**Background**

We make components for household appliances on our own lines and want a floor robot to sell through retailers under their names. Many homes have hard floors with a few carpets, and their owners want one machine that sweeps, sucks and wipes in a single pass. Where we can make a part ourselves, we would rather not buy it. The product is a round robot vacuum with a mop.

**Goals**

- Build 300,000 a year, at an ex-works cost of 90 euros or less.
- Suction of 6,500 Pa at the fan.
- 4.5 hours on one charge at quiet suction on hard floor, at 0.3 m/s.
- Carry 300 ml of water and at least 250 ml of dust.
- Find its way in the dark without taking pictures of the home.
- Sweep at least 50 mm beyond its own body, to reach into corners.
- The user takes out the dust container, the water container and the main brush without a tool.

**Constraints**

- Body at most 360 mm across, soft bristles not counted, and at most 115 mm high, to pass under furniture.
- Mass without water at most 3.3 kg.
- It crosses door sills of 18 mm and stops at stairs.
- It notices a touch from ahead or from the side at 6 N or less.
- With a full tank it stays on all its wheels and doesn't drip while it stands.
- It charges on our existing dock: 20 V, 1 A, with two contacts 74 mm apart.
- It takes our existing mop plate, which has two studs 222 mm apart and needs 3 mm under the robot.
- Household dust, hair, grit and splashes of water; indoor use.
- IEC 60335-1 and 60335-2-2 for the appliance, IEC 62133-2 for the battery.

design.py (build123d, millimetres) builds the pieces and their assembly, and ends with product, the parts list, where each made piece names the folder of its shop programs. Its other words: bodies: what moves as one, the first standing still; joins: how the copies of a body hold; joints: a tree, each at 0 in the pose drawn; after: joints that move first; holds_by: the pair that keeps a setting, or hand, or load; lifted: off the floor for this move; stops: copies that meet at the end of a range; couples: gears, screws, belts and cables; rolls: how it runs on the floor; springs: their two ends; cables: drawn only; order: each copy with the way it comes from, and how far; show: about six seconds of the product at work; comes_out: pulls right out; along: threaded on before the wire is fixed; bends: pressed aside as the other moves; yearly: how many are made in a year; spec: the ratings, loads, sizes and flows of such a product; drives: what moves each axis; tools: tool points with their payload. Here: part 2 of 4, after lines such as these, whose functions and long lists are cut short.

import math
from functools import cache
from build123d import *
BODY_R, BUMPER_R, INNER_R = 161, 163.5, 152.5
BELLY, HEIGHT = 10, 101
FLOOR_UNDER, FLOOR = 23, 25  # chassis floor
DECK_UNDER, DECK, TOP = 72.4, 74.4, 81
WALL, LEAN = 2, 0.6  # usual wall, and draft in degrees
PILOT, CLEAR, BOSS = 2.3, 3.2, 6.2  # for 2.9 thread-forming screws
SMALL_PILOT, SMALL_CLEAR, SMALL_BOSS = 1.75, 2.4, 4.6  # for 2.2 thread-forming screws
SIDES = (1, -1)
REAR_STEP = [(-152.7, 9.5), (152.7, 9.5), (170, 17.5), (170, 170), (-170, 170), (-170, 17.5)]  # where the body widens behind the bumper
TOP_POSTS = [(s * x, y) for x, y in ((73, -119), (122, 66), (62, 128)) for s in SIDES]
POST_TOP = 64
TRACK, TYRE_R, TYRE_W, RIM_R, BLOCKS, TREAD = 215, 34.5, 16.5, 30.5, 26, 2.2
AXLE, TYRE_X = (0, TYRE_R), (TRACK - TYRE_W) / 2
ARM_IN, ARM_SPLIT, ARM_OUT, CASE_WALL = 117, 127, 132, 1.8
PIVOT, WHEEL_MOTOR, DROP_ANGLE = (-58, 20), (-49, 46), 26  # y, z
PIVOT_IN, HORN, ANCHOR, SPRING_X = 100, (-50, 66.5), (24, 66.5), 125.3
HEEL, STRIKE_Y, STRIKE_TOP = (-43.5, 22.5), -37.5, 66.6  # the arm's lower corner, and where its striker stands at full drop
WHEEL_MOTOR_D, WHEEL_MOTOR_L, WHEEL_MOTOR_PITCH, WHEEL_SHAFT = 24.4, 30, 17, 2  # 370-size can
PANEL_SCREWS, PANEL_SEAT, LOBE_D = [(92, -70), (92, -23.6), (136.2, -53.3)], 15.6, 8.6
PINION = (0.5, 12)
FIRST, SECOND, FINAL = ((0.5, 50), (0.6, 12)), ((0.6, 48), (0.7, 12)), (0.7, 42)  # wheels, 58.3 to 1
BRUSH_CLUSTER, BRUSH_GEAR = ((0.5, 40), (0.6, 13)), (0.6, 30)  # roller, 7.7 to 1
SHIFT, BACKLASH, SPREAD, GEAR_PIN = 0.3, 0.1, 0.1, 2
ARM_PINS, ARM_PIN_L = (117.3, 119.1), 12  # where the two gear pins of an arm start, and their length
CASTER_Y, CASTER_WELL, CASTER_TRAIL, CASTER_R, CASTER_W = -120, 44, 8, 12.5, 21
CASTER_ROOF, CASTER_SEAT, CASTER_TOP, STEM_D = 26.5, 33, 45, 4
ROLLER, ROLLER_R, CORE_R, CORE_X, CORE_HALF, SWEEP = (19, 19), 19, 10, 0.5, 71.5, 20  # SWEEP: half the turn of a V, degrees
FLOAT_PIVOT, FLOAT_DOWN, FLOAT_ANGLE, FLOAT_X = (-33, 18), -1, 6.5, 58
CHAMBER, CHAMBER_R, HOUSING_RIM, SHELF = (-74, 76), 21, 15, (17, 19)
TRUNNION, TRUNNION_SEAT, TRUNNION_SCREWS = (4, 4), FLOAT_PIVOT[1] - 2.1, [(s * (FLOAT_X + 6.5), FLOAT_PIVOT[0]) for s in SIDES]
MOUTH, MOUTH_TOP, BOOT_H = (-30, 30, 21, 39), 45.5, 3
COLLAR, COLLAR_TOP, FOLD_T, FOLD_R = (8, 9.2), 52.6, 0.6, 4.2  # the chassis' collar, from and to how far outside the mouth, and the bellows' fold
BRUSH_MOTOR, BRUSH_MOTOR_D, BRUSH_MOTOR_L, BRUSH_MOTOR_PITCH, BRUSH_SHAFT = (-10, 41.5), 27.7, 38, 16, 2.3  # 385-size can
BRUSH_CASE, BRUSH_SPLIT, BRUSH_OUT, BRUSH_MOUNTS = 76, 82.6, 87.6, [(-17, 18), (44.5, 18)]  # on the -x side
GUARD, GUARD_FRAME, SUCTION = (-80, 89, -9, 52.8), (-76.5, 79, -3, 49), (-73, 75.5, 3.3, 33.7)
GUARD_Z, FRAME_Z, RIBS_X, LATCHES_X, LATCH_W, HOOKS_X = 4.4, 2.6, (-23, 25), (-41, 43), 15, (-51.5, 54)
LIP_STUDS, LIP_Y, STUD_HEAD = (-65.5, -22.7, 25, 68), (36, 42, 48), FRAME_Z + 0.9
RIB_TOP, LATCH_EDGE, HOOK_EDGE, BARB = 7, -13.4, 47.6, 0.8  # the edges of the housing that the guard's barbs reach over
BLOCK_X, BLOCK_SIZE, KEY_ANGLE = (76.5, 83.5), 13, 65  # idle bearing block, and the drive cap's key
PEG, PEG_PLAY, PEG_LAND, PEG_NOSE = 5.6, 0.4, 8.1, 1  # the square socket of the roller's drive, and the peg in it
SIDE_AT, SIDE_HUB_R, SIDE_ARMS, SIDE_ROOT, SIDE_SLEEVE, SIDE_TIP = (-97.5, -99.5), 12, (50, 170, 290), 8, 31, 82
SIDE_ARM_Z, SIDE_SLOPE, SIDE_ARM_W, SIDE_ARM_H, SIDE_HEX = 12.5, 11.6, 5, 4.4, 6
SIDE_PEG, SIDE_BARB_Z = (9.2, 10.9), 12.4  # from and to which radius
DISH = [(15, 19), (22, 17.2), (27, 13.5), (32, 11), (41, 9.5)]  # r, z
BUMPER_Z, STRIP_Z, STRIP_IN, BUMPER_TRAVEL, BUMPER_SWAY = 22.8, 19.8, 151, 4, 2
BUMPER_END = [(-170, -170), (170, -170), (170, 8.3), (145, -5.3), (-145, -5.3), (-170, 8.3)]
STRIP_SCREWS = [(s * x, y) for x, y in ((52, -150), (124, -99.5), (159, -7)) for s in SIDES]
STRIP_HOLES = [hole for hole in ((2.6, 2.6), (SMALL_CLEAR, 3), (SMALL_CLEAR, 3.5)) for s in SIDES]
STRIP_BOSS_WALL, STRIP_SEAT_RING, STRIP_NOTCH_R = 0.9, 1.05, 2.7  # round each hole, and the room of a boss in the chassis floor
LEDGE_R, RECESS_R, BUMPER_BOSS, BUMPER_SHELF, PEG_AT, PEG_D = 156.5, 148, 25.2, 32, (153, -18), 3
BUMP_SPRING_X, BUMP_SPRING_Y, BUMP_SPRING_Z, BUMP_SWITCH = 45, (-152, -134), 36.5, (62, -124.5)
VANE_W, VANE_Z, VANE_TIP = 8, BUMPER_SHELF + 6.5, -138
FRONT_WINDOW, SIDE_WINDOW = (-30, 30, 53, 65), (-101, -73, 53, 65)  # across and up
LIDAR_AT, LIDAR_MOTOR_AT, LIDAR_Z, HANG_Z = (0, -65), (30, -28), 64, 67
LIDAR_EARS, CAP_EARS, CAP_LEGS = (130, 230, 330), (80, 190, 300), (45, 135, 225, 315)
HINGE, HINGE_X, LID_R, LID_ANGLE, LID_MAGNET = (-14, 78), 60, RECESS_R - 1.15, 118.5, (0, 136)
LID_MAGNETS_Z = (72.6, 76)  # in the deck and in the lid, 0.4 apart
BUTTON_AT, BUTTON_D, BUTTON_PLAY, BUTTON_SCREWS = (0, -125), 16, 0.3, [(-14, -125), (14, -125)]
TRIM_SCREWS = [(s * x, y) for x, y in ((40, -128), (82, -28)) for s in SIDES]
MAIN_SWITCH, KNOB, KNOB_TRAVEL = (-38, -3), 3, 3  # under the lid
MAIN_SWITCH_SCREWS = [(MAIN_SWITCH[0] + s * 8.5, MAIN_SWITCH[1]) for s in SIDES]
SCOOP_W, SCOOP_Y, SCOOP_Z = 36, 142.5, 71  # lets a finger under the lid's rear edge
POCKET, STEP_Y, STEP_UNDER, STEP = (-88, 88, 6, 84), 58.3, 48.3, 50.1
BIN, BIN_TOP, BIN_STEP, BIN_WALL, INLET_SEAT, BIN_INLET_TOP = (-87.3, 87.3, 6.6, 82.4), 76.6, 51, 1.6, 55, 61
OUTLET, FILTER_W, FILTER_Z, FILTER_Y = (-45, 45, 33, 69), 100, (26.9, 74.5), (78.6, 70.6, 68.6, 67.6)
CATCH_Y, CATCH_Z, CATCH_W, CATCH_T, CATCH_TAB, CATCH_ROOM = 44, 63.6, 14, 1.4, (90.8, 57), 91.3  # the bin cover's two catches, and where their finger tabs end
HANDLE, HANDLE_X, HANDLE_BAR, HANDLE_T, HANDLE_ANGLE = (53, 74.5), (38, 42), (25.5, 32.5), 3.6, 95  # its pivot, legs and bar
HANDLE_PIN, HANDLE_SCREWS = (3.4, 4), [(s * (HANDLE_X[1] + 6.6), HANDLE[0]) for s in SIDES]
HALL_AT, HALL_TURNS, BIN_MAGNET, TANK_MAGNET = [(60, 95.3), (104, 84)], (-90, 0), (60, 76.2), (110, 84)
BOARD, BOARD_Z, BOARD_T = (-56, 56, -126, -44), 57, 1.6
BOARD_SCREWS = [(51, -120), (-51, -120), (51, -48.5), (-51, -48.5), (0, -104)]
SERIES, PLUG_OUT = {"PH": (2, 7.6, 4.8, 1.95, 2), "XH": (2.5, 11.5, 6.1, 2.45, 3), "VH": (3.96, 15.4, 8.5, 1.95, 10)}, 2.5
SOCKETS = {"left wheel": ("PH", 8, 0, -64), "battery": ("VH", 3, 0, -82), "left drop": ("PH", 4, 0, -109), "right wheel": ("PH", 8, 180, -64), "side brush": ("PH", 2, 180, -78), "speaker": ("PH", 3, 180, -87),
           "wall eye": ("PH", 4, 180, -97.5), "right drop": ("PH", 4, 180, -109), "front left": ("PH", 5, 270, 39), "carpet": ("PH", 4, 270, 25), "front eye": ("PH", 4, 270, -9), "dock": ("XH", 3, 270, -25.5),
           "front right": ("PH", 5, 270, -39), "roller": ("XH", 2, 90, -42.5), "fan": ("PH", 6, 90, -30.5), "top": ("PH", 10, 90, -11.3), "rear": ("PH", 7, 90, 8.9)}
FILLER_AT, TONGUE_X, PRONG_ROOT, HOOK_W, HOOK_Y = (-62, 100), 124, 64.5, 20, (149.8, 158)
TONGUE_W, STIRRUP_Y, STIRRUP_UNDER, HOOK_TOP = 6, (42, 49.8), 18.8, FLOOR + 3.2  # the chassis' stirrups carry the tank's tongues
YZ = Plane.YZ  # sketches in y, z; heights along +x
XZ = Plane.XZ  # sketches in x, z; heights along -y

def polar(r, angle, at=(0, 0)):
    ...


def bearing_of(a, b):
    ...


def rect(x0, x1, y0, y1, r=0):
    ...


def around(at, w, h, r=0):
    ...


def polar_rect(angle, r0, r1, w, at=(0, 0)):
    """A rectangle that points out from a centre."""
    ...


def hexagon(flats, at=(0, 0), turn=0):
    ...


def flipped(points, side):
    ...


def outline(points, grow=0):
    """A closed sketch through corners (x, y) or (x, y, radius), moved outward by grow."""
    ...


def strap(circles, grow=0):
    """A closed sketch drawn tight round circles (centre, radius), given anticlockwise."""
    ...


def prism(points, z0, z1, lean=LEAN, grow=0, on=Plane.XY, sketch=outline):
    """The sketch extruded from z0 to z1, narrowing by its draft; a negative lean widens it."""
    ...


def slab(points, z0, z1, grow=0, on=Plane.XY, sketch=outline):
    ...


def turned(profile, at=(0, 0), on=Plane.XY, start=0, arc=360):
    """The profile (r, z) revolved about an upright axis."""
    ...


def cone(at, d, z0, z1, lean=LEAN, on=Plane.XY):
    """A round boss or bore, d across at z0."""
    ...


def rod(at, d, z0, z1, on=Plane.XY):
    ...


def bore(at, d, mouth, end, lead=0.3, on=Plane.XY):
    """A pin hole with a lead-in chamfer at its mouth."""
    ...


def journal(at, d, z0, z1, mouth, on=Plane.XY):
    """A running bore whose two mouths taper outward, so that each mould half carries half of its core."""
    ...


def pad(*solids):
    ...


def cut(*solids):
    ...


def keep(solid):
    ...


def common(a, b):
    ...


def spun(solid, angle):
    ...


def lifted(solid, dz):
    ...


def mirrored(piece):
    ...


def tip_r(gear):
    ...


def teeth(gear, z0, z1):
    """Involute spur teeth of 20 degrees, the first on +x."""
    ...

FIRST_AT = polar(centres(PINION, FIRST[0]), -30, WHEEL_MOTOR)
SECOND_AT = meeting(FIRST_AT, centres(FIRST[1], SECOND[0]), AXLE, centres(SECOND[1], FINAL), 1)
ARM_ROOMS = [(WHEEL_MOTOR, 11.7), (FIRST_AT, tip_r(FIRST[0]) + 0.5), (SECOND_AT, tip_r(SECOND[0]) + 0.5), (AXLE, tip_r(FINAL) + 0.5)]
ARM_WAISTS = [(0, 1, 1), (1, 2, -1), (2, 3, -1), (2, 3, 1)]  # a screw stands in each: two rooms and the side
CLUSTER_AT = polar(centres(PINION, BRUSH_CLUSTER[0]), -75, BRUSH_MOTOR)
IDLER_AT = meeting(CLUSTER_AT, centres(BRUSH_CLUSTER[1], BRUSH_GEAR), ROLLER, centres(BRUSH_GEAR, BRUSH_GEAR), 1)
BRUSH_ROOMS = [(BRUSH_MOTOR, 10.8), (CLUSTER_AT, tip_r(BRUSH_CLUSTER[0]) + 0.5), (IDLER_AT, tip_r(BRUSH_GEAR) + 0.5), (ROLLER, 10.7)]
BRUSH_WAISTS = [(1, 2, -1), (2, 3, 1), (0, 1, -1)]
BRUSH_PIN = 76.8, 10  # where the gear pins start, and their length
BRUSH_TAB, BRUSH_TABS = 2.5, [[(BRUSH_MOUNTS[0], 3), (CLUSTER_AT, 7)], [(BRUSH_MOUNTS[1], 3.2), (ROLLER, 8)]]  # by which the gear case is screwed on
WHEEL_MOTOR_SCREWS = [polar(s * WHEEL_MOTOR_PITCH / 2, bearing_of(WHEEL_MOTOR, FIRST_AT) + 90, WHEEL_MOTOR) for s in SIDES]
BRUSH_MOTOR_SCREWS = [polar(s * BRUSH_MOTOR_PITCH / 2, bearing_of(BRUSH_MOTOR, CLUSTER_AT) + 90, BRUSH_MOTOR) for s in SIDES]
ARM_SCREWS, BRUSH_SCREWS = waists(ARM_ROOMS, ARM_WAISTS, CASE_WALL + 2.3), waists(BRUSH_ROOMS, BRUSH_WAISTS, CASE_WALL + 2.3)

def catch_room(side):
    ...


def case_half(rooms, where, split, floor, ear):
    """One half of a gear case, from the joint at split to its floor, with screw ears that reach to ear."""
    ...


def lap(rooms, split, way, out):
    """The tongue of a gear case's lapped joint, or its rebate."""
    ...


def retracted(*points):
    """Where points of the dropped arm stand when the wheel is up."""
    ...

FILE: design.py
@cache
def make_arm_case_left():
    """Swing arm and gear case in one: motor flange, pivot, spring horn and the seats of the axle's bearings. Its striker works the switch in the last 2 degrees of the drop, then stops on the carrier."""
    floor, nose = ARM_IN + CASE_WALL, [(PIVOT, 4.5), (HEEL, 3), (WHEEL_MOTOR, 10)]
    striker = retracted((STRIKE_Y, 51), (STRIKE_Y, STRIKE_TOP), (STRIKE_Y - 2.2, STRIKE_TOP), (STRIKE_Y - 3.4, 51))
    horn = [(HORN[0] + 2.5, 56), (HORN[0], HORN[1] - 3.5), (HORN[0], HORN[1] + 3.5, 1.5), *retracted((STRIKE_Y - 1, STRIKE_TOP - 0.5), (STRIKE_Y - 1, 51.5))]
    with BuildPart() as case:
        pad(prism(nose, ARM_SPLIT, ARM_IN, on=YZ, sketch=strap), prism(striker, ARM_SPLIT, ARM_IN, on=YZ), slab(horn, ARM_SPLIT - 3, ARM_SPLIT, on=YZ))
        pad(cone(PIVOT, 8.6, ARM_IN, PIVOT_IN, 1, YZ), cone(AXLE, 17, ARM_IN, 108, on=YZ))
        room = case_half(ARM_ROOMS, ARM_WAISTS, ARM_SPLIT, ARM_IN, ARM_IN + 2.5)
        cut(prism(nose, ARM_SPLIT, floor, grow=-CASE_WALL, on=YZ, sketch=strap).cut(*(cone(at, 2 * (r + CASE_WALL), floor, ARM_SPLIT, 1, YZ) for at, r in [(PIVOT, 2.4), *ARM_ROOMS[:2]])))
        pad(*lap(ARM_ROOMS, ARM_SPLIT, 1, 0.85))
        cut(*room, *lap(ARM_ROOMS, ARM_SPLIT, 1, 0))
        pad(cone(FIRST_AT, 4.6, ARM_IN, ARM_PINS[0] - 0.9, on=YZ), cone(SECOND_AT, 5, floor, 122.3, on=YZ), rod(FIRST_AT, 5, floor, floor + 0.2, YZ))
        # seats for two 686 bearings, 13 by 5, on either side of a shoulder
        cut(bore(AXLE, 12.95, 108, 113, on=YZ), bore(AXLE, 12.95, floor, 114.2, on=YZ), rod(AXLE, 10.6, 113, 114.2, YZ), journal(PIVOT, 4.15, PIVOT_IN, ARM_SPLIT, 5.6, YZ),
            rod(WHEEL_MOTOR, 6.6, ARM_IN, floor, YZ), *(rod(p, 3.2, ARM_IN, floor, YZ) for p in WHEEL_MOTOR_SCREWS), rod((HORN[0] - 2.3, HORN[1]), 1.8, ARM_SPLIT - 3, ARM_SPLIT, YZ),
            rod(FIRST_AT, GEAR_PIN - 0.02, ARM_PINS[0], floor + 0.2, YZ), bore(SECOND_AT, GEAR_PIN - 0.02, 122.3, ARM_PINS[1], on=YZ), *(bore(p, SMALL_PILOT, ARM_SPLIT, ARM_IN + 2.5, on=YZ) for p in ARM_SCREWS))
    return case.part


def make_arm_case_right():
    return mirrored(make_arm_case_left())


@cache
def make_arm_cover_left():
    """Shuts the gear pins in their blind holes; a peg keeps the pinion on the motor's shaft."""
    roof, (first, second) = ARM_OUT - CASE_WALL, (x + ARM_PIN_L + 0.1 for x in ARM_PINS)
    with BuildPart() as cover:
        cut(*case_half(ARM_ROOMS, ARM_WAISTS, ARM_SPLIT, ARM_OUT, ARM_SPLIT + 2.8), *lap(ARM_ROOMS, ARM_SPLIT, 1.1, 0.95))
        pad(cone(FIRST_AT, 5, roof, 126, on=YZ), cone(WHEEL_MOTOR, 2.8, roof, 122.8, on=YZ))
        cut(bore(FIRST_AT, GEAR_PIN + 0.05, 126, first, on=YZ), bore(SECOND_AT, GEAR_PIN + 0.05, roof, second, 0.2, YZ), *(rod(p, SMALL_CLEAR, ARM_SPLIT, ARM_SPLIT + 2.8, YZ) for p in ARM_SCREWS))
    return cover.part


def make_arm_cover_right():
    return mirrored(make_arm_cover_left())


def d_shaft(d, z0, z1):
    """A motor shaft with its flat."""
    return common(rod((0, 0), d, z0, z1), slab(rect(-3, d / 2 - 0.4, -3, 3), z0, z1))


def pinion_on(shaft):
    with BuildPart() as pinion:
        pad(teeth(PINION, 0, 3.4))
        cut(d_shaft(shaft - 0.04, 0, 3.4))
    return pinion.part


@cache
def make_motor_pinion():
    return pinion_on(WHEEL_SHAFT)


@cache
def make_brush_pinion():
    return pinion_on(BRUSH_SHAFT)


def cluster(gears, width):
    """A wheel and a pinion in one, which runs on a steel pin"""
    with BuildPart() as gear:
        pad(teeth(gears[0], 0, 3), teeth(gears[1], 3, width))
        cut(turned([(4.2, 0), (tip_r(gears[0]) - 3, 0), (tip_r(gears[0]) - 3.4, 1.2), (4.6, 1.2)]), bore((0, 0), GEAR_PIN + 0.08, 0, width, 0.2))
    return gear.part


@cache
def make_first_cluster():
    return cluster(FIRST, 6.7)


@cache
def make_second_cluster():
    return cluster(SECOND, 7.5)


@cache
def make_final_gear():
    """Sits on the axle's hexagon head; its hub bears on the inner ring of the bearing"""
    with BuildPart() as gear:
        pad(teeth(FINAL, 6.7, 10.7), cone((0, 0), 7.7, 6.7, 0))
        cut(turned([(6.6, 10.7), (11.8, 10.7), (11.4, 8.7), (7, 8.7)]), slab(hexagon(AXLE_FLATS + 0.05), 8.2, 10.7), rod((0, 0), 6.05, 0, 8.2))
    return gear.part


# Knurls are drawn plain; their rolled crests stand about 0.15 proud and bite into the plastic
PIVOT_PIN, PIVOT_HEAD, CASTER_AXLE = (4, 34), (6, 1.2), (3, 30)  # diameter and length


@cache
def make_pivot_pin():
    """Knurled under its head, where it sits in the panel's outer lug"""
    (d, length), (head_d, head_h) = PIVOT_PIN, PIVOT_HEAD
    with BuildPart() as pin:
        pad(turned([(0, -head_h), (head_d / 2, -head_h), (head_d / 2, 0), (d / 2, 0), (d / 2, length - 0.4), (d / 2 - 0.4, length), (0, length)]))
    return pin.part


AXLE_L, AXLE_KNURL, AXLE_HEAD, AXLE_FLATS = 27, 7.4, 2.3, 8


@cache
def make_wheel_axle():
    """Hexagon head for the final gear, a journal of 6 for the bearings, a knurl for the hub"""
    with BuildPart() as axle:
        pad(turned([(0, 0), (2.35, 0), (2.75, 0.4), (2.75, AXLE_KNURL - 0.2), (3, AXLE_KNURL + 0.3), (3, AXLE_L), (0, AXLE_L)]), slab(hexagon(AXLE_FLATS), AXLE_L, AXLE_L + AXLE_HEAD))
    return axle.part


@cache
def make_wheel_hub():
    seat = 108 - TYRE_X
    with BuildPart() as hub:
        pad(cone((0, 0), 2 * RIM_R, TYRE_W, 0))
        cut(cone((0, 0), 2 * RIM_R - 3.8, TYRE_W, WALL))
        pad(cone((0, 0), 11, WALL, seat - 0.8, 1.5), cone((0, 0), 8.3, seat - 0.8, seat, 10), *(spun(prism(rect(4, RIM_R - 1.5, -0.7, 0.7), WALL, seat - 1.5), 60 * k) for k in range(6)))
        cut(bore((0, 0), 5.42, seat, 1, 0.3))
    return hub.part


@cache
def make_tyre():
    """Two rows of blocks, the one half a pitch ahead of the other."""
    pitch, base = 360 / BLOCKS, TYRE_R - TREAD
    with BuildPart() as tyre:
        pad(rod((0, 0), 2 * base, 0, TYRE_W))
        for row, end in enumerate((0, TYRE_W)):
            block = turned([(base - 0.5, end), (TYRE_R - 0.1, end), (TYRE_R, TYRE_W / 2), (base - 0.5, TYRE_W / 2)], start=-pitch / 4, arc=pitch / 2)
            pad(*(spun(block, 90 + (k + row / 2) * pitch) for k in range(BLOCKS)))
        cut(cone((0, 0), 2 * RIM_R, TYRE_W, 0))
    return tyre.part


def coil(d, wire, length):
    with BuildPart() as spring:
        pad(rod((0, 0), d, 0, length))
        cut(rod((0, 0), d - 2 * wire, 0, length))
    return spring.part


WHEEL_SPRING, BUMPER_SPRING = (6, 0.7, ANCHOR[0] - HORN[0]), (7, 0.45, BUMP_SPRING_Y[1] - BUMP_SPRING_Y[0])  # outside, wire, fitted length


def make_wheel_spring():
    return coil(*WHEEL_SPRING)


def make_bumper_spring():
    return coil(*BUMPER_SPRING)


# Caster
@cache
def make_caster_fork():
    """A domed swivel body with a pocket for the roller."""
    axle, half, top = (CASTER_TRAIL, CASTER_R), CASTER_W / 2 + 0.5, CASTER_ROOF + 1.8
    dome = [(0, 9), (10, 9, 12), (17.5, 16, 14), (20.8, 22, 8), (21, top)]
    pocket = [(-half, 30), (-half, -2.5, 1), (0, -7.7, 20), (half, -2.5, 1), (half, 30)]
    with BuildPart() as fork:
        pad(turned([*dome, (0, top)]))
        pad(*(slab([(-8, 9.2), (-11, 9.4), (-17.5, 16), (-16, 17), (-8, 10.4)], x - 0.6, x + 0.6, on=YZ) for x in (-5, 5)))
        cut(turned([(0, 10.8), (9.2, 10.8, 10.2), (16, 17.1, 12.2), (19, 22.4, 6.2), (19.2, top), (0, top)]).cut(prism(pocket, 0, top, grow=1.9)))
        pad(*(slab([(axle[0] - 3, 17.5), (axle[0] - 2.9, axle[1] - 2.9, 2.85), (axle[0] + 2.9, axle[1] - 2.9, 2.85), (axle[0] + 3, 17.5)], s * half, s * 15, on=YZ) for s in SIDES), cone((0, 0), 9, top, CASTER_SEAT))
        cut(prism(pocket, 0, CASTER_ROOF, grow=0.2))
        cut(rod(axle, 2.95, -16, 16, YZ), bore((0, 0), STEM_D - 0.08, CASTER_ROOF, CASTER_SEAT))
    return fork.part


@cache
def make_caster_roller():
    half, end_r = CASTER_W / 2, CASTER_R - 2.5
    with BuildPart() as roller:
        with BuildSketch(XZ):
            with BuildLine():
                ThreePointArc((end_r, -half), (CASTER_R, 0), (end_r, half))
                Polyline((end_r, half), (0, half), (0, -half), (end_r, -half))
            make_face()
        revolve(axis=Axis.Z)
        cut(*(turned([(3.4, s * half), (end_r - 1.6, s * half), (end_r - 1.75, s), (3.55, s)]) for s in SIDES), journal((0, 0), 3.15, -half, half, 2.5))
    return roller.part


def make_caster_axle():
    """Knurled at the end that goes into the fork last."""
    return dowel(*CASTER_AXLE)


STEM_L, STEM_GROOVE, STEM_HEAD = 21.5, (CASTER_TOP - CASTER_ROOF + 0.1, CASTER_TOP - CASTER_ROOF + 0.75), (7, 1.2)


@cache
def make_caster_stem():
    """Knurled into the fork; the groove takes a DIN 6799 clip of 3.2"""
    r, (g0, g1) = STEM_D / 2, STEM_GROOVE
    with BuildPart() as stem:
        pad(turned([(0, -STEM_HEAD[1]), (STEM_HEAD[0] / 2, -STEM_HEAD[1]), (STEM_HEAD[0] / 2, 0), (r, 0), (r, g0), (1.6, g0), (1.6, g1), (r, g1), (r, STEM_L - 0.4), (r - 0.4, STEM_L), (0, STEM_L)]))
    return stem.part


# Roller brush unit
@cache
def make_brush_housing():
    """The floating chamber round the roller, with its mouth, trunnions and the shelves on which the guard latches"""
    (y, z), (x0, x1), (under, over) = ROLLER, CHAMBER, SHELF
    arch = lambda r, low: [(y - r - 0.35, low), (y + r + 0.35, low), (y + r, z + r, r - 0.02), (y - r, z + r, r - 0.02)]
    block = rect(x1 - 1, BLOCK_X[1] + 0.2, y - BLOCK_SIZE / 2 - 0.1, y + BLOCK_SIZE / 2 + 0.1)
    with BuildPart() as housing:
        pad(common(slab(arch(CHAMBER_R + 1.5, HOUSING_RIM), x0 - 3, x1 + 3, on=YZ), prism(rect(-BRUSH_CASE, x1 + 1.9, -20, 60), HOUSING_RIM, STEP)),
            prism(rect(*MOUTH, 3), over, MOUTH_TOP - BOOT_H, grow=1.9), slab(rect(*MOUTH, 3), MOUTH_TOP - BOOT_H, MOUTH_TOP, 1.1), prism(block, HOUSING_RIM, z + BLOCK_SIZE / 2 + 1.8, grow=1.7),
            slab(rect(-BRUSH_CASE + 4, FLOAT_X + 10, -17, 0), under, over), slab(rect(-BRUSH_CASE + 4, FLOAT_X + 10, 38, 51.5), under, over),
            *(slab([(FLOAT_PIVOT[0] - 3, FLOAT_PIVOT[1] - 2.5, 2.4), (-16, FLOAT_PIVOT[1] - 2.5), (-16, FLOAT_PIVOT[1] + 2.5), (FLOAT_PIVOT[0] - 3, FLOAT_PIVOT[1] + 2.5, 2.4)], s * (FLOAT_X - 3), s * FLOAT_X, on=YZ) for s in SIDES),
            *(rod(FLOAT_PIVOT, TRUNNION[0], s * FLOAT_X, s * (FLOAT_X + TRUNNION[1]), YZ) for s in SIDES), *(rod(p, 5.4, -BRUSH_CASE, 10 - BRUSH_CASE, YZ) for p in BRUSH_MOUNTS))
        cut(common(slab(arch(CHAMBER_R, HOUSING_RIM - 1), x0 - 1, x1 + 1, on=YZ), prism(rect(x0, x1, -20, 60), HOUSING_RIM - 1, STEP)), prism(rect(*MOUTH, 3), over, MOUTH_TOP),
            prism(block, HOUSING_RIM - 1, z + BLOCK_SIZE / 2, grow=0.1), slab(arch(5.6, HOUSING_RIM - 1), -BRUSH_CASE - 1, x0 + 1, on=YZ))
        cut(*(slab(rect(x - LATCH_W / 2 - 0.6, x + LATCH_W / 2 + 0.6, LATCH_EDGE, -4.5), under, over) for x in LATCHES_X), *(slab(rect(x - 6.4, x + 6.4, 43, HOOK_EDGE), under, over) for x in HOOKS_X),
            *(rod(p, SMALL_PILOT, -BRUSH_CASE, 8.5 - BRUSH_CASE, YZ) for p in BRUSH_MOUNTS))
    return housing.part


@cache
def make_brush_gear_case():
    """Carries the brush motor, two gear pins and the roller gear's 6800 bearing, 19 by 5"""
    floor = -BRUSH_CASE - CASE_WALL
    with BuildPart() as case:
        room = case_half(BRUSH_ROOMS, BRUSH_WAISTS, -BRUSH_SPLIT, -BRUSH_CASE, -BRUSH_CASE)
        pad(*lap(BRUSH_ROOMS, -BRUSH_SPLIT, -1, 0.85), *(slab(tab, -BRUSH_CASE, -BRUSH_CASE - BRUSH_TAB, on=YZ, sketch=strap) for tab in BRUSH_TABS))
        cut(*room, *lap(BRUSH_ROOMS, -BRUSH_SPLIT, -1, 0))
        pad(rod(ROLLER, 22, floor, -82, YZ), cone(IDLER_AT, 4.5, floor, -82.1, on=YZ), rod(CLUSTER_AT, 5, floor, -78.6, YZ))
        cut(bore(ROLLER, 18.95, -82, -77, on=YZ), rod(ROLLER, 15.6, -77, -BRUSH_CASE, YZ), rod(BRUSH_MOTOR, 10.2, -BRUSH_CASE, floor, YZ), *(rod(p, 2.7, -BRUSH_CASE, floor, YZ) for p in BRUSH_MOTOR_SCREWS),
            bore(CLUSTER_AT, GEAR_PIN - 0.02, -78.6, -BRUSH_PIN[0], 0.2, YZ), bore(IDLER_AT, GEAR_PIN - 0.02, -82.1, -BRUSH_PIN[0], 0.2, YZ),
            *(rod(p, SMALL_CLEAR, -BRUSH_CASE, -BRUSH_CASE - BRUSH_TAB, YZ) for p in BRUSH_MOUNTS), *(bore(p, SMALL_PILOT, -BRUSH_SPLIT, -BRUSH_CASE, on=YZ) for p in BRUSH_SCREWS))
    return case.part


@cache
def make_brush_gear_cover():
    """Closes the brush gears, holds the far ends of their pins and keeps the pinion on its shaft"""
    roof = CASE_WALL - BRUSH_OUT
    with BuildPart() as cover:
        cut(*case_half(BRUSH_ROOMS, BRUSH_WAISTS, -BRUSH_SPLIT, -BRUSH_OUT, -BRUSH_SPLIT - 2.4), *lap(BRUSH_ROOMS, -BRUSH_SPLIT, -1.1, 0.95))
        pad(cone(ROLLER, 7.6, -BRUSH_OUT, -BRUSH_OUT - 3.5, on=YZ), cone(BRUSH_MOTOR, 2.8, roof, -82.3, on=YZ))
        cut(bore(ROLLER, 4.15, roof, -BRUSH_OUT - 2, on=YZ), *(bore(p, GEAR_PIN + 0.05, roof, -sum(BRUSH_PIN), 0.2, YZ) for p in (CLUSTER_AT, IDLER_AT)), *(rod(p, SMALL_CLEAR, -BRUSH_SPLIT, -BRUSH_SPLIT - 2.4, YZ) for p in BRUSH_SCREWS))
    return cover.part


@cache
def make_brush_cluster():
    return cluster(BRUSH_CLUSTER, 6.9)


@cache
def make_brush_idler():
    """Spans the gap between cluster and roller gear"""
    with BuildPart() as gear:
        pad(teeth(BRUSH_GEAR, 0, 3.4))
        cut(turned([(3, 0), (6.4, 0), (6, 1.4), (3.4, 1.4)]), bore((0, 0), GEAR_PIN + 0.08, 0, 3.4, 0.2))
    return gear.part


@cache
def make_roller_gear():
    """Its hub runs in the bearing and takes the roller's square peg"""
    with BuildPart() as gear:
        pad(teeth(BRUSH_GEAR, 8, 11.2), turned([(0, 0), (4.7, 0), (5.01, 0.6), (5.01, 7.7), (6.3, 7.7), (6.3, 8), (0, 8)]), rod((0, 0), 4, 11.2, 14.8))
        cut(prism(around((0, 0), PEG, PEG, 0.6), 0.8, 7), prism(around((0, 0), PEG, PEG, 0.6), 0.8, 0, -20))
    return gear.part


def v_row(section):
    """A strip that runs along the roller in a V: section(turn) gives its outline at each turn from the row's middle, in y and z."""
    wires = [outline(section(turn)).moved(YZ.location * Pos(0, 0, x)) for x, turn in ((-CORE_HALF, -SWEEP), (0, SWEEP), (CORE_HALF, -SWEEP))]
    return Solid.make_loft(wires, ruled=True)


def root_y(turn):
    return (CORE_R - 1) * math.sin(math.radians(turn))


def groove():
    return v_row(lambda turn: rect(root_y(turn) - 1.1, root_y(turn) + 1.1, CORE_R - 3.2, CORE_R + 2))


def rolled(solid, angle):
    return solid.moved(Rot(angle, 0, 0))


@cache
def make_roller_core():
    """A tube with four V grooves, two for blades and two for bristle rows."""
    with BuildPart() as core:
        pad(rod((0, 0), 2 * CORE_R, -CORE_HALF, CORE_HALF, YZ))
        cut(*(rolled(groove(), 90 * k) for k in range(4)))
        cut(*(cone((0, 0), 11.4, s * CORE_HALF, s, on=YZ) for s in SIDES))
        cut(slab(polar_rect(KEY_ANGLE, 5, 7.2, 2.1), -CORE_HALF, 6 - CORE_HALF, on=YZ))  # key way
    return core.part


def rib_gaps():
    """Room for the guard's two ribs."""
    return [turned(rect(ROLLER[1] - RIB_TOP - 0.7, ROLLER_R + 3, x - CORE_X - 2.2, x - CORE_X + 2.2), on=YZ) for x in RIBS_X]


def blade_section(turn, tip=ROLLER_R + 1.5):
    y, (ty, tz) = root_y(turn), polar(tip, 90 - turn)
    return [(y - 1.1, CORE_R - 3.2), (y + 1.1, CORE_R - 3.2), (y + 1.1, CORE_R + 0.2), (ty + 0.5, tz), (ty - 0.5, tz), (y - 1.1, CORE_R + 0.2)]


@cache
def make_roller_blade():
    with BuildPart() as blade:
        pad(v_row(blade_section))
        keep(rod((0, 0), 2 * ROLLER_R - 0.6, -CORE_HALF - 1, CORE_HALF + 1, YZ))
        cut(*rib_gaps())
    return blade.part


@cache
def make_roller_drive_cap():
    """Keyed into the core. The flats of its square peg lie 4 deep in the gear's socket, with the play that lets the roller tilt out."""
    peg = around((0, 0), PEG - PEG_PLAY, PEG - PEG_PLAY, 0.7)
    with BuildPart() as cap:
        pad(rod((0, 0), 25, 0, 1.8), cone((0, 0), 11.48, 0, -6), slab(polar_rect(0, 4.6, 7.1, 2), 0, -5.5), prism(peg, PEG_LAND, 1.8, -LEAN), prism(peg, PEG_LAND, PEG_LAND + PEG_NOSE, 30))
        cut(cone((0, 0), 8, -6, 0), cone((0, 0), 2.2, 0, 5))
    return cap.part


@cache
def make_roller_idle_cap():
    """Its journal sits in a 684 bearing, 4 by 9."""
    with BuildPart() as cap:
        pad(rod((0, 0), 25, 0, 1.8), cone((0, 0), 11.48, 0, -6), turned([(0, 1.8), (2.7, 1.8), (2.7, 4.5), (2.01, 4.5), (2.01, 8.5), (1.7, 8.9), (0, 8.9)]))
        cut(cone((0, 0), 8, -6, 0), cone((0, 0), 2.2, 0, 3))
    return cap.part


@cache
def make_bearing_block():
    """Holds the idle bearing; the guard keeps it up in its slot"""
    long = BLOCK_X[1] - BLOCK_X[0]
    with BuildPart() as block:
        pad(prism(around((0, 0), BLOCK_SIZE, BLOCK_SIZE, 2), 0, long))
        cut(bore((0, 0), 8.95, 0, 4), rod((0, 0), 7, 4, 5.2))
    return block.part


def stud_windows():
    """Through these the mould forms the barbs of the lip's studs."""
    return [slab(around((x, LIP_Y[1] + 1.8), 2, 1.4), STUD_HEAD, BELLY) for x in LIP_STUDS]

@cache
def make_brush_guard():
    """The suction frame: two ribs, two spring latches in front and two hooks behind."""
    (x0, x1, y0, y1), (g0, g1), inside = GUARD, GUARD_FRAME[2:], GUARD_Z + 1.7
    tray = [(y0, BELLY + 0.8), (y0, BELLY - 0.8), (g0, GUARD_Z), (g1, GUARD_Z), (y1, BELLY - 0.8), (y1, BELLY + 0.8)]
    room = [(y0 + 1.2, BELLY + 0.8), (y0 + 1.2, BELLY + 0.3), (g0 + 0.6, inside), (g1 - 0.9, inside), (y1 - 1.4, BELLY), (y1 - 1.4, BELLY + 0.8)]
    seal = rect(CHAMBER[0], CHAMBER[1], ROLLER[0] - CHAMBER_R, ROLLER[0] + CHAMBER_R)
    latch = [(-5.2, 7), (-5.5, 26, 3.7), (-13, 26, 3.7), (-13.25, SHELF[1] + 2.4), (LATCH_EDGE - BARB, SHELF[1] + 0.1), (-13.3, SHELF[1] + 0.1), (-13.15, BELLY), (-11.6, BELLY), (-11.4, 24.5, 2.1), (-7.05, 24.5, 2.1), (-6.8, 7)]
    hook = [(45.6, inside - 0.5), (47.15, inside - 0.5), (47.35, SHELF[1] + 0.1), (HOOK_EDGE + BARB, SHELF[1] + 0.1), (47, SHELF[1] + 2.6), (45.9, SHELF[1] + 2.6)]
    stud_barb = [(LIP_Y[1], FRAME_Z), (LIP_Y[1] + 1.6, FRAME_Z), (LIP_Y[1] + 2.1, STUD_HEAD), (LIP_Y[1], STUD_HEAD)]
    with BuildPart() as guard:
        pad(common(slab(tray, x0 - 1, x1 + 1, on=YZ), prism(rect(x0, x1, y0 - 1, y1 + 1), BELLY + 0.8, 0)), slab(rect(*GUARD_FRAME, 1), FRAME_Z, GUARD_Z))
        cut(common(slab(room, x0 - 1, x1, on=YZ), prism(rect(x0 - 2, x1 - 1.7, y0, y1), BELLY + 0.8, 0)), slab(rect(SUCTION[0], SUCTION[1], LIP_Y[0], g1 + 1), FRAME_Z, GUARD_Z),
            slab(rect(SUCTION[0], SUCTION[1], SUCTION[2] - 3, SUCTION[2] - 2), FRAME_Z, FRAME_Z + 0.4))
        pad(prism(seal, inside - 0.5, HOUSING_RIM, grow=1.6), prism(around((sum(BLOCK_X) / 2 + 1, ROLLER[0]), 1.8, 9), inside, ROLLER[1] - BLOCK_SIZE / 2))
        cut(prism(seal, inside, HOUSING_RIM, -LEAN), slab([(ROLLER[0] - 6, HOUSING_RIM + 1), (ROLLER[0] - 5.6, 12.4, 2), (ROLLER[0] + 5.6, 12.4, 2), (ROLLER[0] + 6, HOUSING_RIM + 1)], -78, -72, on=YZ),
            prism(rect(74, 79, ROLLER[0] - 8.4, ROLLER[0] + 8.4), ROLLER[1] - BLOCK_SIZE / 2, HOUSING_RIM + 1, -LEAN))
        cut(prism(rect(*SUCTION), inside, 0, -1), *(slab(rect(x - 9, x + 9, y0 - 1, -6.8), 0, FLOOR) for x in LATCHES_X), *(slab(rect(x - 5.85, x + 5.85, 47.15, 49), 0, SHELF[1]) for x in HOOKS_X), *stud_windows())
        pad(*(slab(rect(x - 1.25, x + 1.25, SUCTION[2] - 0.5, SUCTION[3] + 0.5), FRAME_Z, RIB_TOP) for x in RIBS_X), *(slab(around((x, ROLLER[0]), 2.5, 2 * CHAMBER_R + 1), inside - 0.5, RIB_TOP) for x in RIBS_X),
            *(rod((x, LIP_Y[1]), 3, FRAME_Z, GUARD_Z) for x in LIP_STUDS), *(slab(stud_barb, x - 0.9, x + 0.9, on=YZ) for x in LIP_STUDS),
            *(common(slab(latch, x - 9, x + 9, on=YZ), prism(around((x, 0), LATCH_W, 60), 7, 30)) for x in LATCHES_X), *(common(slab(hook, x - 7, x + 7, on=YZ), prism(around((x, 46), 12, 20), GUARD_Z, 30)) for x in HOOKS_X))
    return guard.part


@cache
def make_guard_lip():
    """The squeegee behind the suction opening, buttoned over the guard's four studs."""
    front, middle, back = LIP_Y
    with BuildPart() as lip:
        pad(slab([(front, GUARD_Z), (front, 0.6), (front + 0.8, 0.6), (front + 1.6, FRAME_Z), (back, FRAME_Z), (back + 0.6, GUARD_Z)], SUCTION[0], SUCTION[1], on=YZ))
        cut(*(rod((x, middle), d, 0, z) for x in LIP_STUDS for d, z in ((2.7, GUARD_Z), (4.6, STUD_HEAD))), *(slab(around((x, middle - 1), 12, 5), 0, FRAME_Z + 0.4) for x in HOOKS_X),
            *(rod((x, back - 1.8), 2.2, 0, FRAME_Z + 0.4) for x in LIP_STUDS))
    return lip.part


# Side brush
ARM_PLACE = Pos(SIDE_ROOT, 0, SIDE_ARM_Z) * Rot(0, SIDE_SLOPE, 0)  # an arm lies along x and slopes down to the floor
SLEEVE_L, TUFT_SOCKET = SIDE_SLEEVE - SIDE_ROOT, (3, 2.4, 12)


def barbed_peg(neck):
    """Holds an arm in its slot."""
    side = [(0.5, SIDE_BARB_Z - 1.2), (1.3, SIDE_BARB_Z), (neck, SIDE_BARB_Z), (neck, SIDE_BARB_Z + 2.6)]
    return slab(side + flipped(side[::-1], -1), *SIDE_PEG, on=YZ)


def peg_windows():
    """Through these the mould forms the pegs' barbs."""
    return [spun(slab(rect(*SIDE_PEG, s * 0.8, s * 2), SIDE_BARB_Z, DISH[0][1]), a) for a in SIDE_ARMS for s in SIDES]


@cache
def make_side_brush_hub():
    top, seat = DISH[0][1] - 0.6, 11
    slot = slab(rect(0, 12, -SIDE_ARM_W / 2 + 0.15, SIDE_ARM_W / 2 - 0.15), -12, SIDE_ARM_H / 2).moved(ARM_PLACE)
    with BuildPart() as hub:
        pad(turned([(0, 8.5), (6, 8.5, 5), (SIDE_HUB_R - 0.3, 13, 6), (SIDE_HUB_R, top), (0, top)]), *(spun(slab(rect(11, 15.2, -1.9, 1.9, 0.5), top - 2.5, top), a - 33) for a in SIDE_ARMS))
        cut(*(spun(turned([(5, top), (5.1, 11.2), (9.4, 13.6), (10.1, top)], start=22, arc=76), a) for a in SIDE_ARMS))
        cut(*(spun(slot, a) for a in SIDE_ARMS), cone((0, 0), 6, 8, seat), rod((0, 0), 2.7, seat, 13), slab(hexagon(SIDE_HEX + 0.08), 13, top))
        cut(*peg_windows())
        pad(*(spun(barbed_peg(0.8), a) for a in SIDE_ARMS))
    return hub.part


@cache
def make_side_brush_arm():
    """A soft sleeve that is buttoned on the hub's peg and grips the bead of one tuft."""
    with BuildPart() as arm:
        pad(prism(around((0, 0), SIDE_ARM_W, SIDE_ARM_H, 0.8), 0, SLEEVE_L, 0, on=YZ))
        cut(slab(around((0, 0), *TUFT_SOCKET[:2], 0.5), SLEEVE_L - TUFT_SOCKET[2], SLEEVE_L, -0.15, YZ), barbed_peg(0.7).moved(ARM_PLACE.inverse()))
    return arm.part


# Bumper
def bumper_skin(inset):
    """The bumper's outer or inner face, as a body."""
    top = DECK + 2.6 if not inset else DECK
    return turned([(0, BUMPER_Z - inset), (BUMPER_R - inset, BUMPER_Z - inset), (BUMPER_R - 0.57 - inset, top, 0.2 if inset else 3.5), (0, top)])


# The openings for the front eye and the wall eye: outline, where it lies outside and inside the bumper, and its plane
WINDOWS = [(rect(*FRONT_WINDOW, 5), BUMPER_R + 2, 154, XZ), (rect(*SIDE_WINDOW, 5), -149, -119, YZ)]


@cache
def make_bumper():
    """Hangs by its lip on the top shell's ledge; the springs are pushed tight on its pegs, and level vanes cut the beams of the two switches."""
    with BuildPart() as bumper:
        pad(bumper_skin(0))
        cut(bumper_skin(2.2), rod((0, 0), 2 * (LEDGE_R - 2.1), DECK, TOP))
        keep(prism(BUMPER_END, BUMPER_Z, TOP))
        inner = rod((0, 0), 2 * BUMPER_R - 2.6, 0, TOP)
        pad(*(common(cone(p, 4.5, BUMPER_SHELF, BUMPER_BOSS), inner) for p in STRIP_SCREWS), *(common(slab([(p, 1.6), (polar(BUMPER_R, bearing_of((0, 0), p)), 1.7)], BUMPER_BOSS, BUMPER_SHELF, sketch=strap), inner) for p in STRIP_SCREWS))
        for s in SIDES:
            seat = (s * BUMP_SPRING_X, BUMP_SPRING_Z)
            pad(common(prism(around(seat, 7, 2), 160, -BUMP_SPRING_Y[0], on=XZ), inner), common(prism(around(seat, 2, 7), 160, -BUMP_SPRING_Y[0], on=XZ), inner),
                *(prism(around(seat, w, h), -BUMP_SPRING_Y[0], -BUMP_SPRING_Y[0] - 7, on=XZ) for w, h in ((5.9, 1.8), (1.8, 5.9))),
                common(prism(around((s * BUMP_SWITCH[0], VANE_Z), VANE_W, 1.9), 153, -VANE_TIP, on=XZ), inner))
        cut(*(prism(plan, outside, inside, on=on) for plan, outside, inside, on in WINDOWS), *(bore(p, SMALL_PILOT, BUMPER_BOSS, BUMPER_SHELF) for p in STRIP_SCREWS))
    return bumper.part


def window(plan, outside, inside, on):
    """A pane flush with the bumper, and a flange that is glued to the bumper's inner face."""
    with BuildPart() as pane:
        pad(common(prism(plan, inside, outside, grow=-0.3, on=on), bumper_skin(0)), common(slab(plan, inside, outside, 2, on), bumper_skin(2.2)))
        cut(bumper_skin(3.4))
    return pane.part


@cache
def make_front_window():
    return window(*WINDOWS[0])


@cache
def make_side_window():
    return window(*WINDOWS[1])


def strip_holes(z0, z1, grow=0):
    """The outlines of the strip's six holes, moved outward by grow."""
    return [slab([(polar(k * (length - width) / 2, bearing_of((0, 0), p) + 90, p), width / 2) for k in SIDES], z0, z1, grow, sketch=strap) if length > width else rod(p, width + 2 * grow, z0, z1)
            for p, (width, length) in zip(STRIP_SCREWS, STRIP_HOLES)]


@cache
def make_bumper_strip():
    """Screwed under the bumper, it reaches under the chassis floor; its two pegs ride in the floor's V slots."""
    r = BUMPER_R - 1
    with BuildPart() as strip:
        pad(turned([(STRIP_IN, BUMPER_Z), (STRIP_IN, STRIP_Z + 0.5), (STRIP_IN + 0.5, STRIP_Z), (r - 0.6, STRIP_Z), (r, STRIP_Z + 0.6), (r, BUMPER_Z)]))
        keep(slab(BUMPER_END, BELLY, TOP))
        for s in SIDES:
            cut(slab(flipped([(6.2, -140), (6.2, -158.7, 3), (39, -154.1, 3), (39, -135)], s), BELLY, FLOOR), rod((s * 94.5, -100.5), 42, BELLY, FLOOR),
                slab(flipped([(138, -55), (149, -55, 3), (157.3, -22.5, 3), (145, -20)], s), BELLY, FLOOR), rod((s * (PANEL_SCREWS[2][0] + BUMPER_SWAY), PANEL_SCREWS[2][1] - 3), 6.6, BELLY, FLOOR))
        pad(*(rod((s * PEG_AT[0], PEG_AT[1]), PEG_D, BUMPER_Z, FLOOR - 0.2) for s in SIDES), *strip_holes(BUMPER_Z, BUMPER_BOSS, STRIP_BOSS_WALL))
        cut(*strip_holes(BELLY, STRIP_Z + 1.6, STRIP_SEAT_RING), *strip_holes(STRIP_Z, BUMPER_BOSS))
    return strip.part


# Top
def exhaust_slots():
    return [prism(rect(-108, -52, z, z + 2.6, 1.2), -165, -108, 0, on=XZ) for z in range(38, 61, 5)]


def hook_notch():
    """Through this the tank's hook reaches over the chassis floor."""
    return prism(rect(-HOOK_W / 2 - 0.6, HOOK_W / 2 + 0.6, 150, 180), BELLY, HOOK_TOP + 0.4)


def lidar_ears():
    return [polar(39, a, LIDAR_AT) for a in LIDAR_EARS]


def cap_ears():
    return [polar(42.5, a, LIDAR_AT) for a in CAP_EARS]


def skirt_plan(to):
    """All that lies behind the bumper's ends, from the deck up or down."""
    return prism(REAR_STEP, DECK_UNDER, to, grow=0.5)


@cache
def make_top_shell():
    """The deck under lid and trim, the ledge for the bumper, and the rear skirt with the finger scoop and the exhaust louvres"""
    rim, shoulder = RECESS_R + 2, BODY_R - 0.55
    hangers = [(p, BOSS, POST_TOP, PILOT) for p in TOP_POSTS] + [(p, SMALL_BOSS, HANG_Z, SMALL_PILOT) for p in lidar_ears() + cap_ears() + BUTTON_SCREWS + MAIN_SWITCH_SCREWS]
    scoop = rect(-SCOOP_W / 2, SCOOP_W / 2, SCOOP_Y, 170, 4)
    with BuildPart() as shell:
        pad(common(turned([(0, FLOOR), (BODY_R, FLOOR), (shoulder, TOP, 7), (0, TOP)]), skirt_plan(FLOOR).fuse(skirt_plan(TOP))), rod((0, 0), 2 * LEDGE_R, DECK_UNDER, DECK), turned([(0, DECK), (rim, DECK), (rim - 0.1, TOP, 1), (0, TOP)]))
        room = turned([(0, FLOOR - 1), (BODY_R - 2.2, FLOOR - 1), (shoulder - 2.2, TOP - 2.2, 4.8), (rim + 0.2, TOP - 2.2), (rim, DECK_UNDER), (0, DECK_UNDER)])
        cut(common(room, prism(REAR_STEP, FLOOR - 1, TOP, grow=-2)).cut(prism(scoop, SCOOP_Z - WALL, TOP, -2, 1.8)), prism(rect(-REAR_STEP[1][0] - 0.3, REAR_STEP[1][0] + 0.3, 0, 20), FLOOR - 1, DECK_UNDER), cone((0, 0), 2 * RECESS_R, DECK, TOP, -LEAN))
        pad(*(cone(p, d, DECK_UNDER, z) for p, d, z, hole in hangers), *(prism(around((s * HINGE_X, HINGE[0]), 9.6, 6.4), DECK, HINGE[1]) for s in SIDES),
            *(rod(polar(RECESS_R - 1.5, a), 2.6, DECK, HINGE[1] - 3) for a in (50, 130)), rod(LID_MAGNET, 8.6, LID_MAGNETS_Z[0] - 1.4, LID_MAGNETS_Z[0] + 3))
        cut(*(rod(HINGE, 3.15, s * HINGE_X - 6, s * HINGE_X + 6, YZ) for s in SIDES), hook_notch(), prism(scoop, SCOOP_Z, TOP + 1, -2), *exhaust_slots())
        cut(slab(rect(*POCKET, 1.5), DECK_UNDER, DECK), rod(LIDAR_AT, 63, DECK_UNDER, DECK), rod(BUTTON_AT, 8.4, DECK_UNDER, DECK), *(rod(p, SMALL_CLEAR, DECK_UNDER, DECK) for p in TRIM_SCREWS),
            *(bore(p, hole, z, DECK) for p, d, z, hole in hangers), *(slab(catch_room(s), DECK_UNDER, DECK) for s in SIDES), rod(LID_MAGNET, 6.2, LID_MAGNETS_Z[0], TOP),
            slab(around(MAIN_SWITCH, KNOB + KNOB_TRAVEL + 0.8, KNOB + 0.8, 0.3), DECK_UNDER, DECK))
        cut(prism(rect(-52, 52, POCKET[3] - 4, POCKET[3] + 0.3), DECK_UNDER, DECK, -32))  # leads the bin's gasket in
        cut(*(slab(flipped(rect(INNER_R + 1, BODY_R, -2, REAR_STEP[1][1] - 0.6), s), DECK_UNDER, DECK) for s in SIDES))  # the ledge ends with the bumper
    return shell.part


@cache
def make_front_trim():
    """Covers the deck ahead of the lid; two tabs hold the lid's hinge bars down"""
    r, edge, under = LID_R, HINGE[0] - 3.8, TOP - WALL
    with BuildPart() as trim:
        pad(common(turned([(0, DECK), (r, DECK), (r - 0.1, TOP - 0.5), (r - 0.6, TOP), (0, TOP)]), slab([(-170, DECK), (edge, DECK), (edge - 0.05, HINGE[1] + 0.2), (edge - 1.7, TOP), (-170, TOP)], -170, 170, on=YZ)))
        cut(common(cone((0, 0), 2 * r - 3.4, DECK - 1, under), prism(rect(-170, 170, -170, edge - 2.2), DECK - 1, under)))
        pad(*(slab(rect(s * HINGE_X - 5, s * HINGE_X + 5, edge - 1, HINGE[0] + 2.6, 0.5), HINGE[1] + 1.6, TOP) for s in SIDES), *(slab(around((s * HINGE_X, edge - 1.1), 10, 2), HINGE[1], TOP) for s in SIDES),
            *(cone(p, SMALL_BOSS, under, DECK) for p in TRIM_SCREWS))
        cut(rod(LIDAR_AT, 77.4, under, TOP), rod(BUTTON_AT, BUTTON_D + 0.4, under, TOP), *(bore(p, SMALL_PILOT, DECK, TOP - 1.2) for p in TRIM_SCREWS))
    return trim.part


@cache
def make_lid():
    """Covers the bin, and leans on the turret cap when open; its two hinge bars are moulded across notches in its front edge"""
    r, (y, z), under = LID_R, HINGE, TOP - WALL
    with BuildPart() as lid:
        pad(common(turned([(0, z - 3), (r, z - 3), (r, TOP - 0.5), (r - 0.5, TOP), (0, TOP)]), slab([(y - 3, z - 3, 2.95), (170, z - 3), (170, TOP), (y - 3, TOP, 2.95)], 1.1 - r, r - 1.1, on=YZ)))
        cut(common(cone((0, 0), 2 * r - 3.4, z - 4, under), prism(rect(2.8 - r, r - 2.8, y - 0.8, 170), z - 4, under)))
        pad(*(slab(around((s * HINGE_X + k * 6.4, y + 3), 2.4, 8), z - 2, under) for s in SIDES for k in SIDES), cone(LID_MAGNET, 8.6, under, LID_MAGNETS_Z[1]))
        cut(*(slab(rect(s * HINGE_X - 5.2, s * HINGE_X + 5.2, y - 4, y + 5.5), DECK, TOP) for s in SIDES), slab(around((0, r + 1), SCOOP_W, 7, 3), z - 4, under), rod(LID_MAGNET, 6.2, DECK, under))
        pad(*(rod(HINGE, 3, s * HINGE_X - 6, s * HINGE_X + 6, YZ) for s in SIDES))
    return lid.part


@cache
def make_turret_cap():
    """Guards the lidar's head; the beam passes between its four legs"""
    collar, eaves, inner = TOP + 3, HEIGHT - 5, 36.6
    with BuildPart() as cap:
        pad(turned([(0, DECK), (45, DECK), (45, DECK + WALL), (38.4, DECK + WALL), (38.3, collar), (0, collar)]))
        cut(cone((0, 0), 2 * inner, DECK - 1, eaves))
        pad(turned([(0, eaves), (inner - 0.4, eaves), (inner - 0.5, HEIGHT, 2.5), (0, HEIGHT)]))
        cut(turned([(0, eaves - 1), (inner - 2.3, eaves - 1), (inner - 2.4, HEIGHT - WALL, 0.8), (0, HEIGHT - WALL)]))
        pad(*(spun(prism(rect(inner - 0.7, 38.2, -1.6, 1.6), collar - 1, eaves + 2), a) for a in CAP_LEGS), *(spun(prism(rect(inner - 2.4, inner + 0.3, -1.3, 1.3), eaves, DECK), a) for a in CAP_LEGS))
        cut(*(rod(polar(42.5, a), SMALL_CLEAR, DECK, DECK + WALL) for a in CAP_EARS))
    return cap.part


KEY_TOP = HANG_Z + 4.3  # top of the tact switch's plunger


@cache
def make_button():
    """Clear, so that the status light shines through it"""
    under = TOP - WALL - BUTTON_PLAY
    with BuildPart() as button:
        pad(turned([(0, under - 1.2), (BUTTON_D / 2 + 1.5, under - 1.2), (BUTTON_D / 2 + 1.5, under), (BUTTON_D / 2, under), (BUTTON_D / 2, TOP, 0.5), (0, TOP)]))
        cut(rod((0, 0), BUTTON_D - 3, under - 1.2, TOP - 1.6))
        pad(cone((0, 0), 3.2, TOP - 1.6, KEY_TOP))
    return button.part


def board(plan, holes):
    with BuildPart() as bare:
        pad(slab(plan, 0, BOARD_T))
        cut(*(rod(p, d, 0, BOARD_T) for p, d in holes))
    return bare.part


BUTTON_BOARD, BUTTON_LEAD, BUTTON_HOLE = (-18, 18, -133, -111), -116, 2.5
BATTERY_ROW, BATTERY_PIN = 13.4, 1.7  # the holes for the battery socket's pins: how far from the edge, and how wide


def make_main_board():
    pins = [(BOARD[1] - BATTERY_ROW, SOCKETS["battery"][3] + k * SERIES["VH"][0]) for k in (-1, 0, 1)]
    return board(rect(*BOARD, 2), [(p, CLEAR) for p in BOARD_SCREWS] + [(p, BATTERY_PIN) for p in pins])


def make_button_board():
    return board(rect(*BUTTON_BOARD, 2), [(p, BUTTON_HOLE) for p in BUTTON_SCREWS])


# Air path
@cache
def make_bellows():
    """A thin fold that rolls as the brush unit floats. One cuff is stretched over the mouth and one over the chassis' collar, and the bin bends its flared lip down by 0.35, which the suction then draws tight"""
    mouth, fold, cap, lip = rect(*MOUTH, 3), COLLAR[0] - 0.2, COLLAR_TOP + 1, INLET_SEAT + 0.35
    bowl = lambda inset: (tub := slab(mouth, MOUTH_TOP + inset, cap, fold - inset)).fillet(FOLD_R - inset, tub.edges().group_by(Axis.Z)[0])
    with BuildPart() as bellows:
        pad(slab(mouth, STEP, cap, COLLAR[1] + 0.9), prism(mouth, cap, lip, -40, COLLAR[1] + 0.9))
        cut(slab(mouth, STEP, COLLAR_TOP, COLLAR[1] - 0.15), prism(mouth, cap, lip, -40, COLLAR[1] - 0.2))
        pad(bowl(0), slab(mouth, MOUTH_TOP - BOOT_H, MOUTH_TOP, 1.85))
        cut(bowl(FOLD_T), slab(mouth, MOUTH_TOP - BOOT_H, MOUTH_TOP, 0.95), slab(mouth, MOUTH_TOP, cap, -0.2))
    return bellows.part


def bin_body(inset):
    x0, x1, y0, y1 = BIN
    return prism(rect(*BIN, 3), BIN_TOP, BIN_STEP + inset, grow=-inset).fuse(prism(rect(x0, x1, STEP_Y + 0.6, y1, 3), BIN_TOP, FLOOR + inset, grow=-inset))


FLAP_PEGS, COVER_LIP = [(s * 18, MOUTH[2] - 3) for s in SIDES], BIN_WALL + 1.8


def bin_outlet():
    return prism(rect(*OUTLET, 3), -BIN[3] - 2, -BIN[3] + 2.7, on=XZ)


@cache
def make_dust_bin():
    """About 365 ml: a shallow part over the roller with the inlet stack, a deep part behind it with the filter's channels"""
    low, barb = FLOOR + BIN_WALL, [(BIN[1] - 0.5, CATCH_Z), (BIN[1] + 0.8, CATCH_Z), (BIN[1] + 0.8, CATCH_Z + 0.5), (BIN[1] - 0.5, CATCH_Z + 3)]
    with BuildPart() as bin_:
        pad(bin_body(0))
        cut(bin_body(BIN_WALL))
        pad(prism(rect(*MOUTH, 3), BIN_STEP, BIN_INLET_TOP, grow=1.6), *(cone(p, 4, BIN_STEP, BIN_INLET_TOP) for p in FLAP_PEGS), *(lifted(turned([(0, 0), (1, 0), (1, 1.05), (1.2, 1.3), (0.7, 2.8), (0, 2.8)], p), BIN_INLET_TOP) for p in FLAP_PEGS), cone(BIN_MAGNET, 8.6, low, low + 3))
        pad(prism(rect(*MOUTH, 3), BIN_STEP, INLET_SEAT + BIN_WALL, grow=13.9), *(slab(flipped(barb, s), -CATCH_Y - 4, -CATCH_Y + 4, on=XZ) for s in SIDES))
        for s in SIDES:
            x, front = FILTER_W / 2 + 0.1, FILTER_Y[3] - 0.1
            pad(prism(flipped([(x, BIN[3] - 1.2), (x, front), (x - 4, front), (x - 4, front - 2), (x + 2, front - 2), (x + 2, BIN[3] - 1.2)], s), low - 0.5, BIN_TOP - 6))
        cut(prism(rect(*MOUTH, 3), BIN_STEP - 1, BIN_INLET_TOP), prism(rect(*MOUTH, 3), BIN_STEP - 1, INLET_SEAT, grow=12.4), bin_outlet(), rod(BIN_MAGNET, 6.2, low, low + 3))
    return bin_.part


def catch_side(inset):
    """A catch seen from ahead, down to the end of its flared tab: its outer face, or a line so far inside."""
    x, knee, (tip, end) = BIN[1] + 0.05 + CATCH_T - inset, CATCH_Z - 1.6, CATCH_TAB
    return [(x, BIN_TOP), (x + (BIN_TOP - knee) * math.tan(math.radians(LEAN)), knee, 3), (tip - inset, end)]


HANDLE_SEAT = HANDLE[1] + HANDLE_PIN[0] / 2 + 0.1


@cache
def make_bin_cover():
    """Two catches with finger tabs reach down over the bin's barbs, three ribs hold the filters back and down, and the handle folds into a recess"""
    top, (back, front), (y, z), (inner, outer) = BIN_TOP + 1.6, (FILTER_Y[0], FILTER_Y[3] + 0.45), HANDLE, HANDLE_X
    rib = [(front - 3, BIN_TOP), (front - 2, FILTER_Z[1] - 2.5), (front - 0.8, FILTER_Z[1] - 2.5), (front, FILTER_Z[1] - 0.6), (front, FILTER_Z[1]), (back, FILTER_Z[1]), (back, BIN_TOP)]
    side, floor = [(inner - 2.5, HANDLE_BAR[1] + 0.7, 2), (inner - 2.5, y + 6, 2), (outer + 12, y + 6, 2), (outer + 12, 14.2, 5)], z - HANDLE_T / 2 - 0.3
    recess, past = side + flipped(side[::-1], -1), math.radians(HANDLE_ANGLE - 90)
    stop = y + (HANDLE_T / 2 + (top - z) * math.sin(past)) / math.cos(past)
    seat = [(y - 1.95, top), (y - 1.75, z - HANDLE_PIN[0] / 2 - 0.1, 1.65), (y + 1.75, z - HANDLE_PIN[0] / 2 - 0.1, 1.65), (y + 1.95, top)]
    with BuildPart() as cover:
        pad(slab(rect(*BIN, 3), BIN_TOP, top), slab(rect(*BIN, 3), BIN_TOP - 2, BIN_TOP, -COVER_LIP))
        cut(slab(rect(*BIN, 3), BIN_TOP - 2, BIN_TOP, -COVER_LIP - 1.2))
        pad(*(common(slab(flipped(catch_side(0) + catch_side(CATCH_T)[::-1], s), -CATCH_Y - CATCH_W, CATCH_W - CATCH_Y, on=XZ), prism(around((s * BIN[1], CATCH_Y), 12, CATCH_W), BIN_TOP, STEP)) for s in SIDES),
            *(slab(around((s * BIN[1], CATCH_Y), 3, CATCH_W), BIN_TOP, top) for s in SIDES), prism(recess, BIN_TOP, floor - 1.4, 2, 1.4), *(cone(p, SMALL_BOSS, floor, HANDLE_SEAT - 8.4) for p in HANDLE_SCREWS),
            *(common(slab(rib, x - 1, x + 1, on=YZ), prism(around((x, back), 1.4, 40), BIN_TOP, 60)) for x in (-35, 0, 35)))
        cut(prism(recess, top, floor, 2), *(slab(rect(CATCH_Y - 4.3, CATCH_Y + 4.3, CATCH_Z - 0.1, CATCH_Z + 3), s * BIN[1], s * (BIN[1] + 2), on=YZ) for s in SIDES))
        for s, screw_at in zip(SIDES, HANDLE_SCREWS):  # the seat of a pin, the rib that the leg stops on, and the pad that it lies on
            pad(prism(flipped(rect(outer + 0.3, outer + HANDLE_PIN[1] + 1.5, y - 3.2, y + 3.2), s), floor, HANDLE_SEAT), cone(screw_at, SMALL_BOSS, floor, HANDLE_SEAT),
                prism(flipped(rect(inner + 1.3, outer - 1.3, stop, y + 6.5), s), top, floor, -LEAN), slab(flipped(rect(inner, outer, HANDLE_BAR[0] + 3, HANDLE_BAR[1]), s), floor, floor + 0.3))
            cut(slab(seat, s * outer, s * (outer + HANDLE_PIN[1] + 0.3), on=YZ), bore(screw_at, SMALL_PILOT, HANDLE_SEAT, HANDLE_SEAT - 7.1, 0.2))
    return cover.part


@cache
def make_bin_handle():
    """A bail that lies flat under the lid, with a lip for the fingertip; two collar screws keep its pins in their seats"""
    (y, z), (inner, outer), (front, back), half = HANDLE, HANDLE_X, HANDLE_BAR, HANDLE_T / 2
    side = [(inner, back, 2.8), (inner, y), (outer, y), (outer, front, 5)]
    with BuildPart() as handle:
        pad(*(prism(side + flipped(side[::-1], -1), z, z + k * half) for k in SIDES), slab(rect(-15, 15, front - 2, front + 1, 1), z, z + half))
        pad(*(rod(HANDLE, HANDLE_PIN[0], s * (inner + 0.2), s * (outer + HANDLE_PIN[1]), YZ) for s in SIDES))
    return handle.part


@cache
def make_cover_seal():
    """A band round the cover's lip, with a bead that the bin's wall squeezes by 0.3 of its 2.1"""
    plan, middle = rect(*BIN, 3), BIN_TOP - 1
    with BuildPart() as seal:
        pad(slab(plan, BIN_TOP - 2, BIN_TOP, 1 - COVER_LIP), *(prism(plan, middle, middle + s * 0.6, 60, 0.3 - BIN_WALL) for s in SIDES))
        cut(slab(plan, BIN_TOP - 2, BIN_TOP, -COVER_LIP))
    return seal.part


def sheet(plan, thickness, holes=()):
    with BuildPart() as flat:
        pad(slab(plan, 0, thickness))
        if holes:
            cut(*holes)
    return flat.part


FLAP, FLAP_HOLE = rect(MOUTH[0] - 2, MOUTH[1] + 2, MOUTH[2] - 6, MOUTH[3] + 2, 2), 1.7  # its holes are stretched over the bin's barbed pegs
SPONGE, FAN_SEAL, BATTERY_PAD = around((0, 0), FILTER_W - 0.4, FILTER_Z[1] - FILTER_Z[0], 1), (46, 32), around((0, 0), 90, 12, 1)
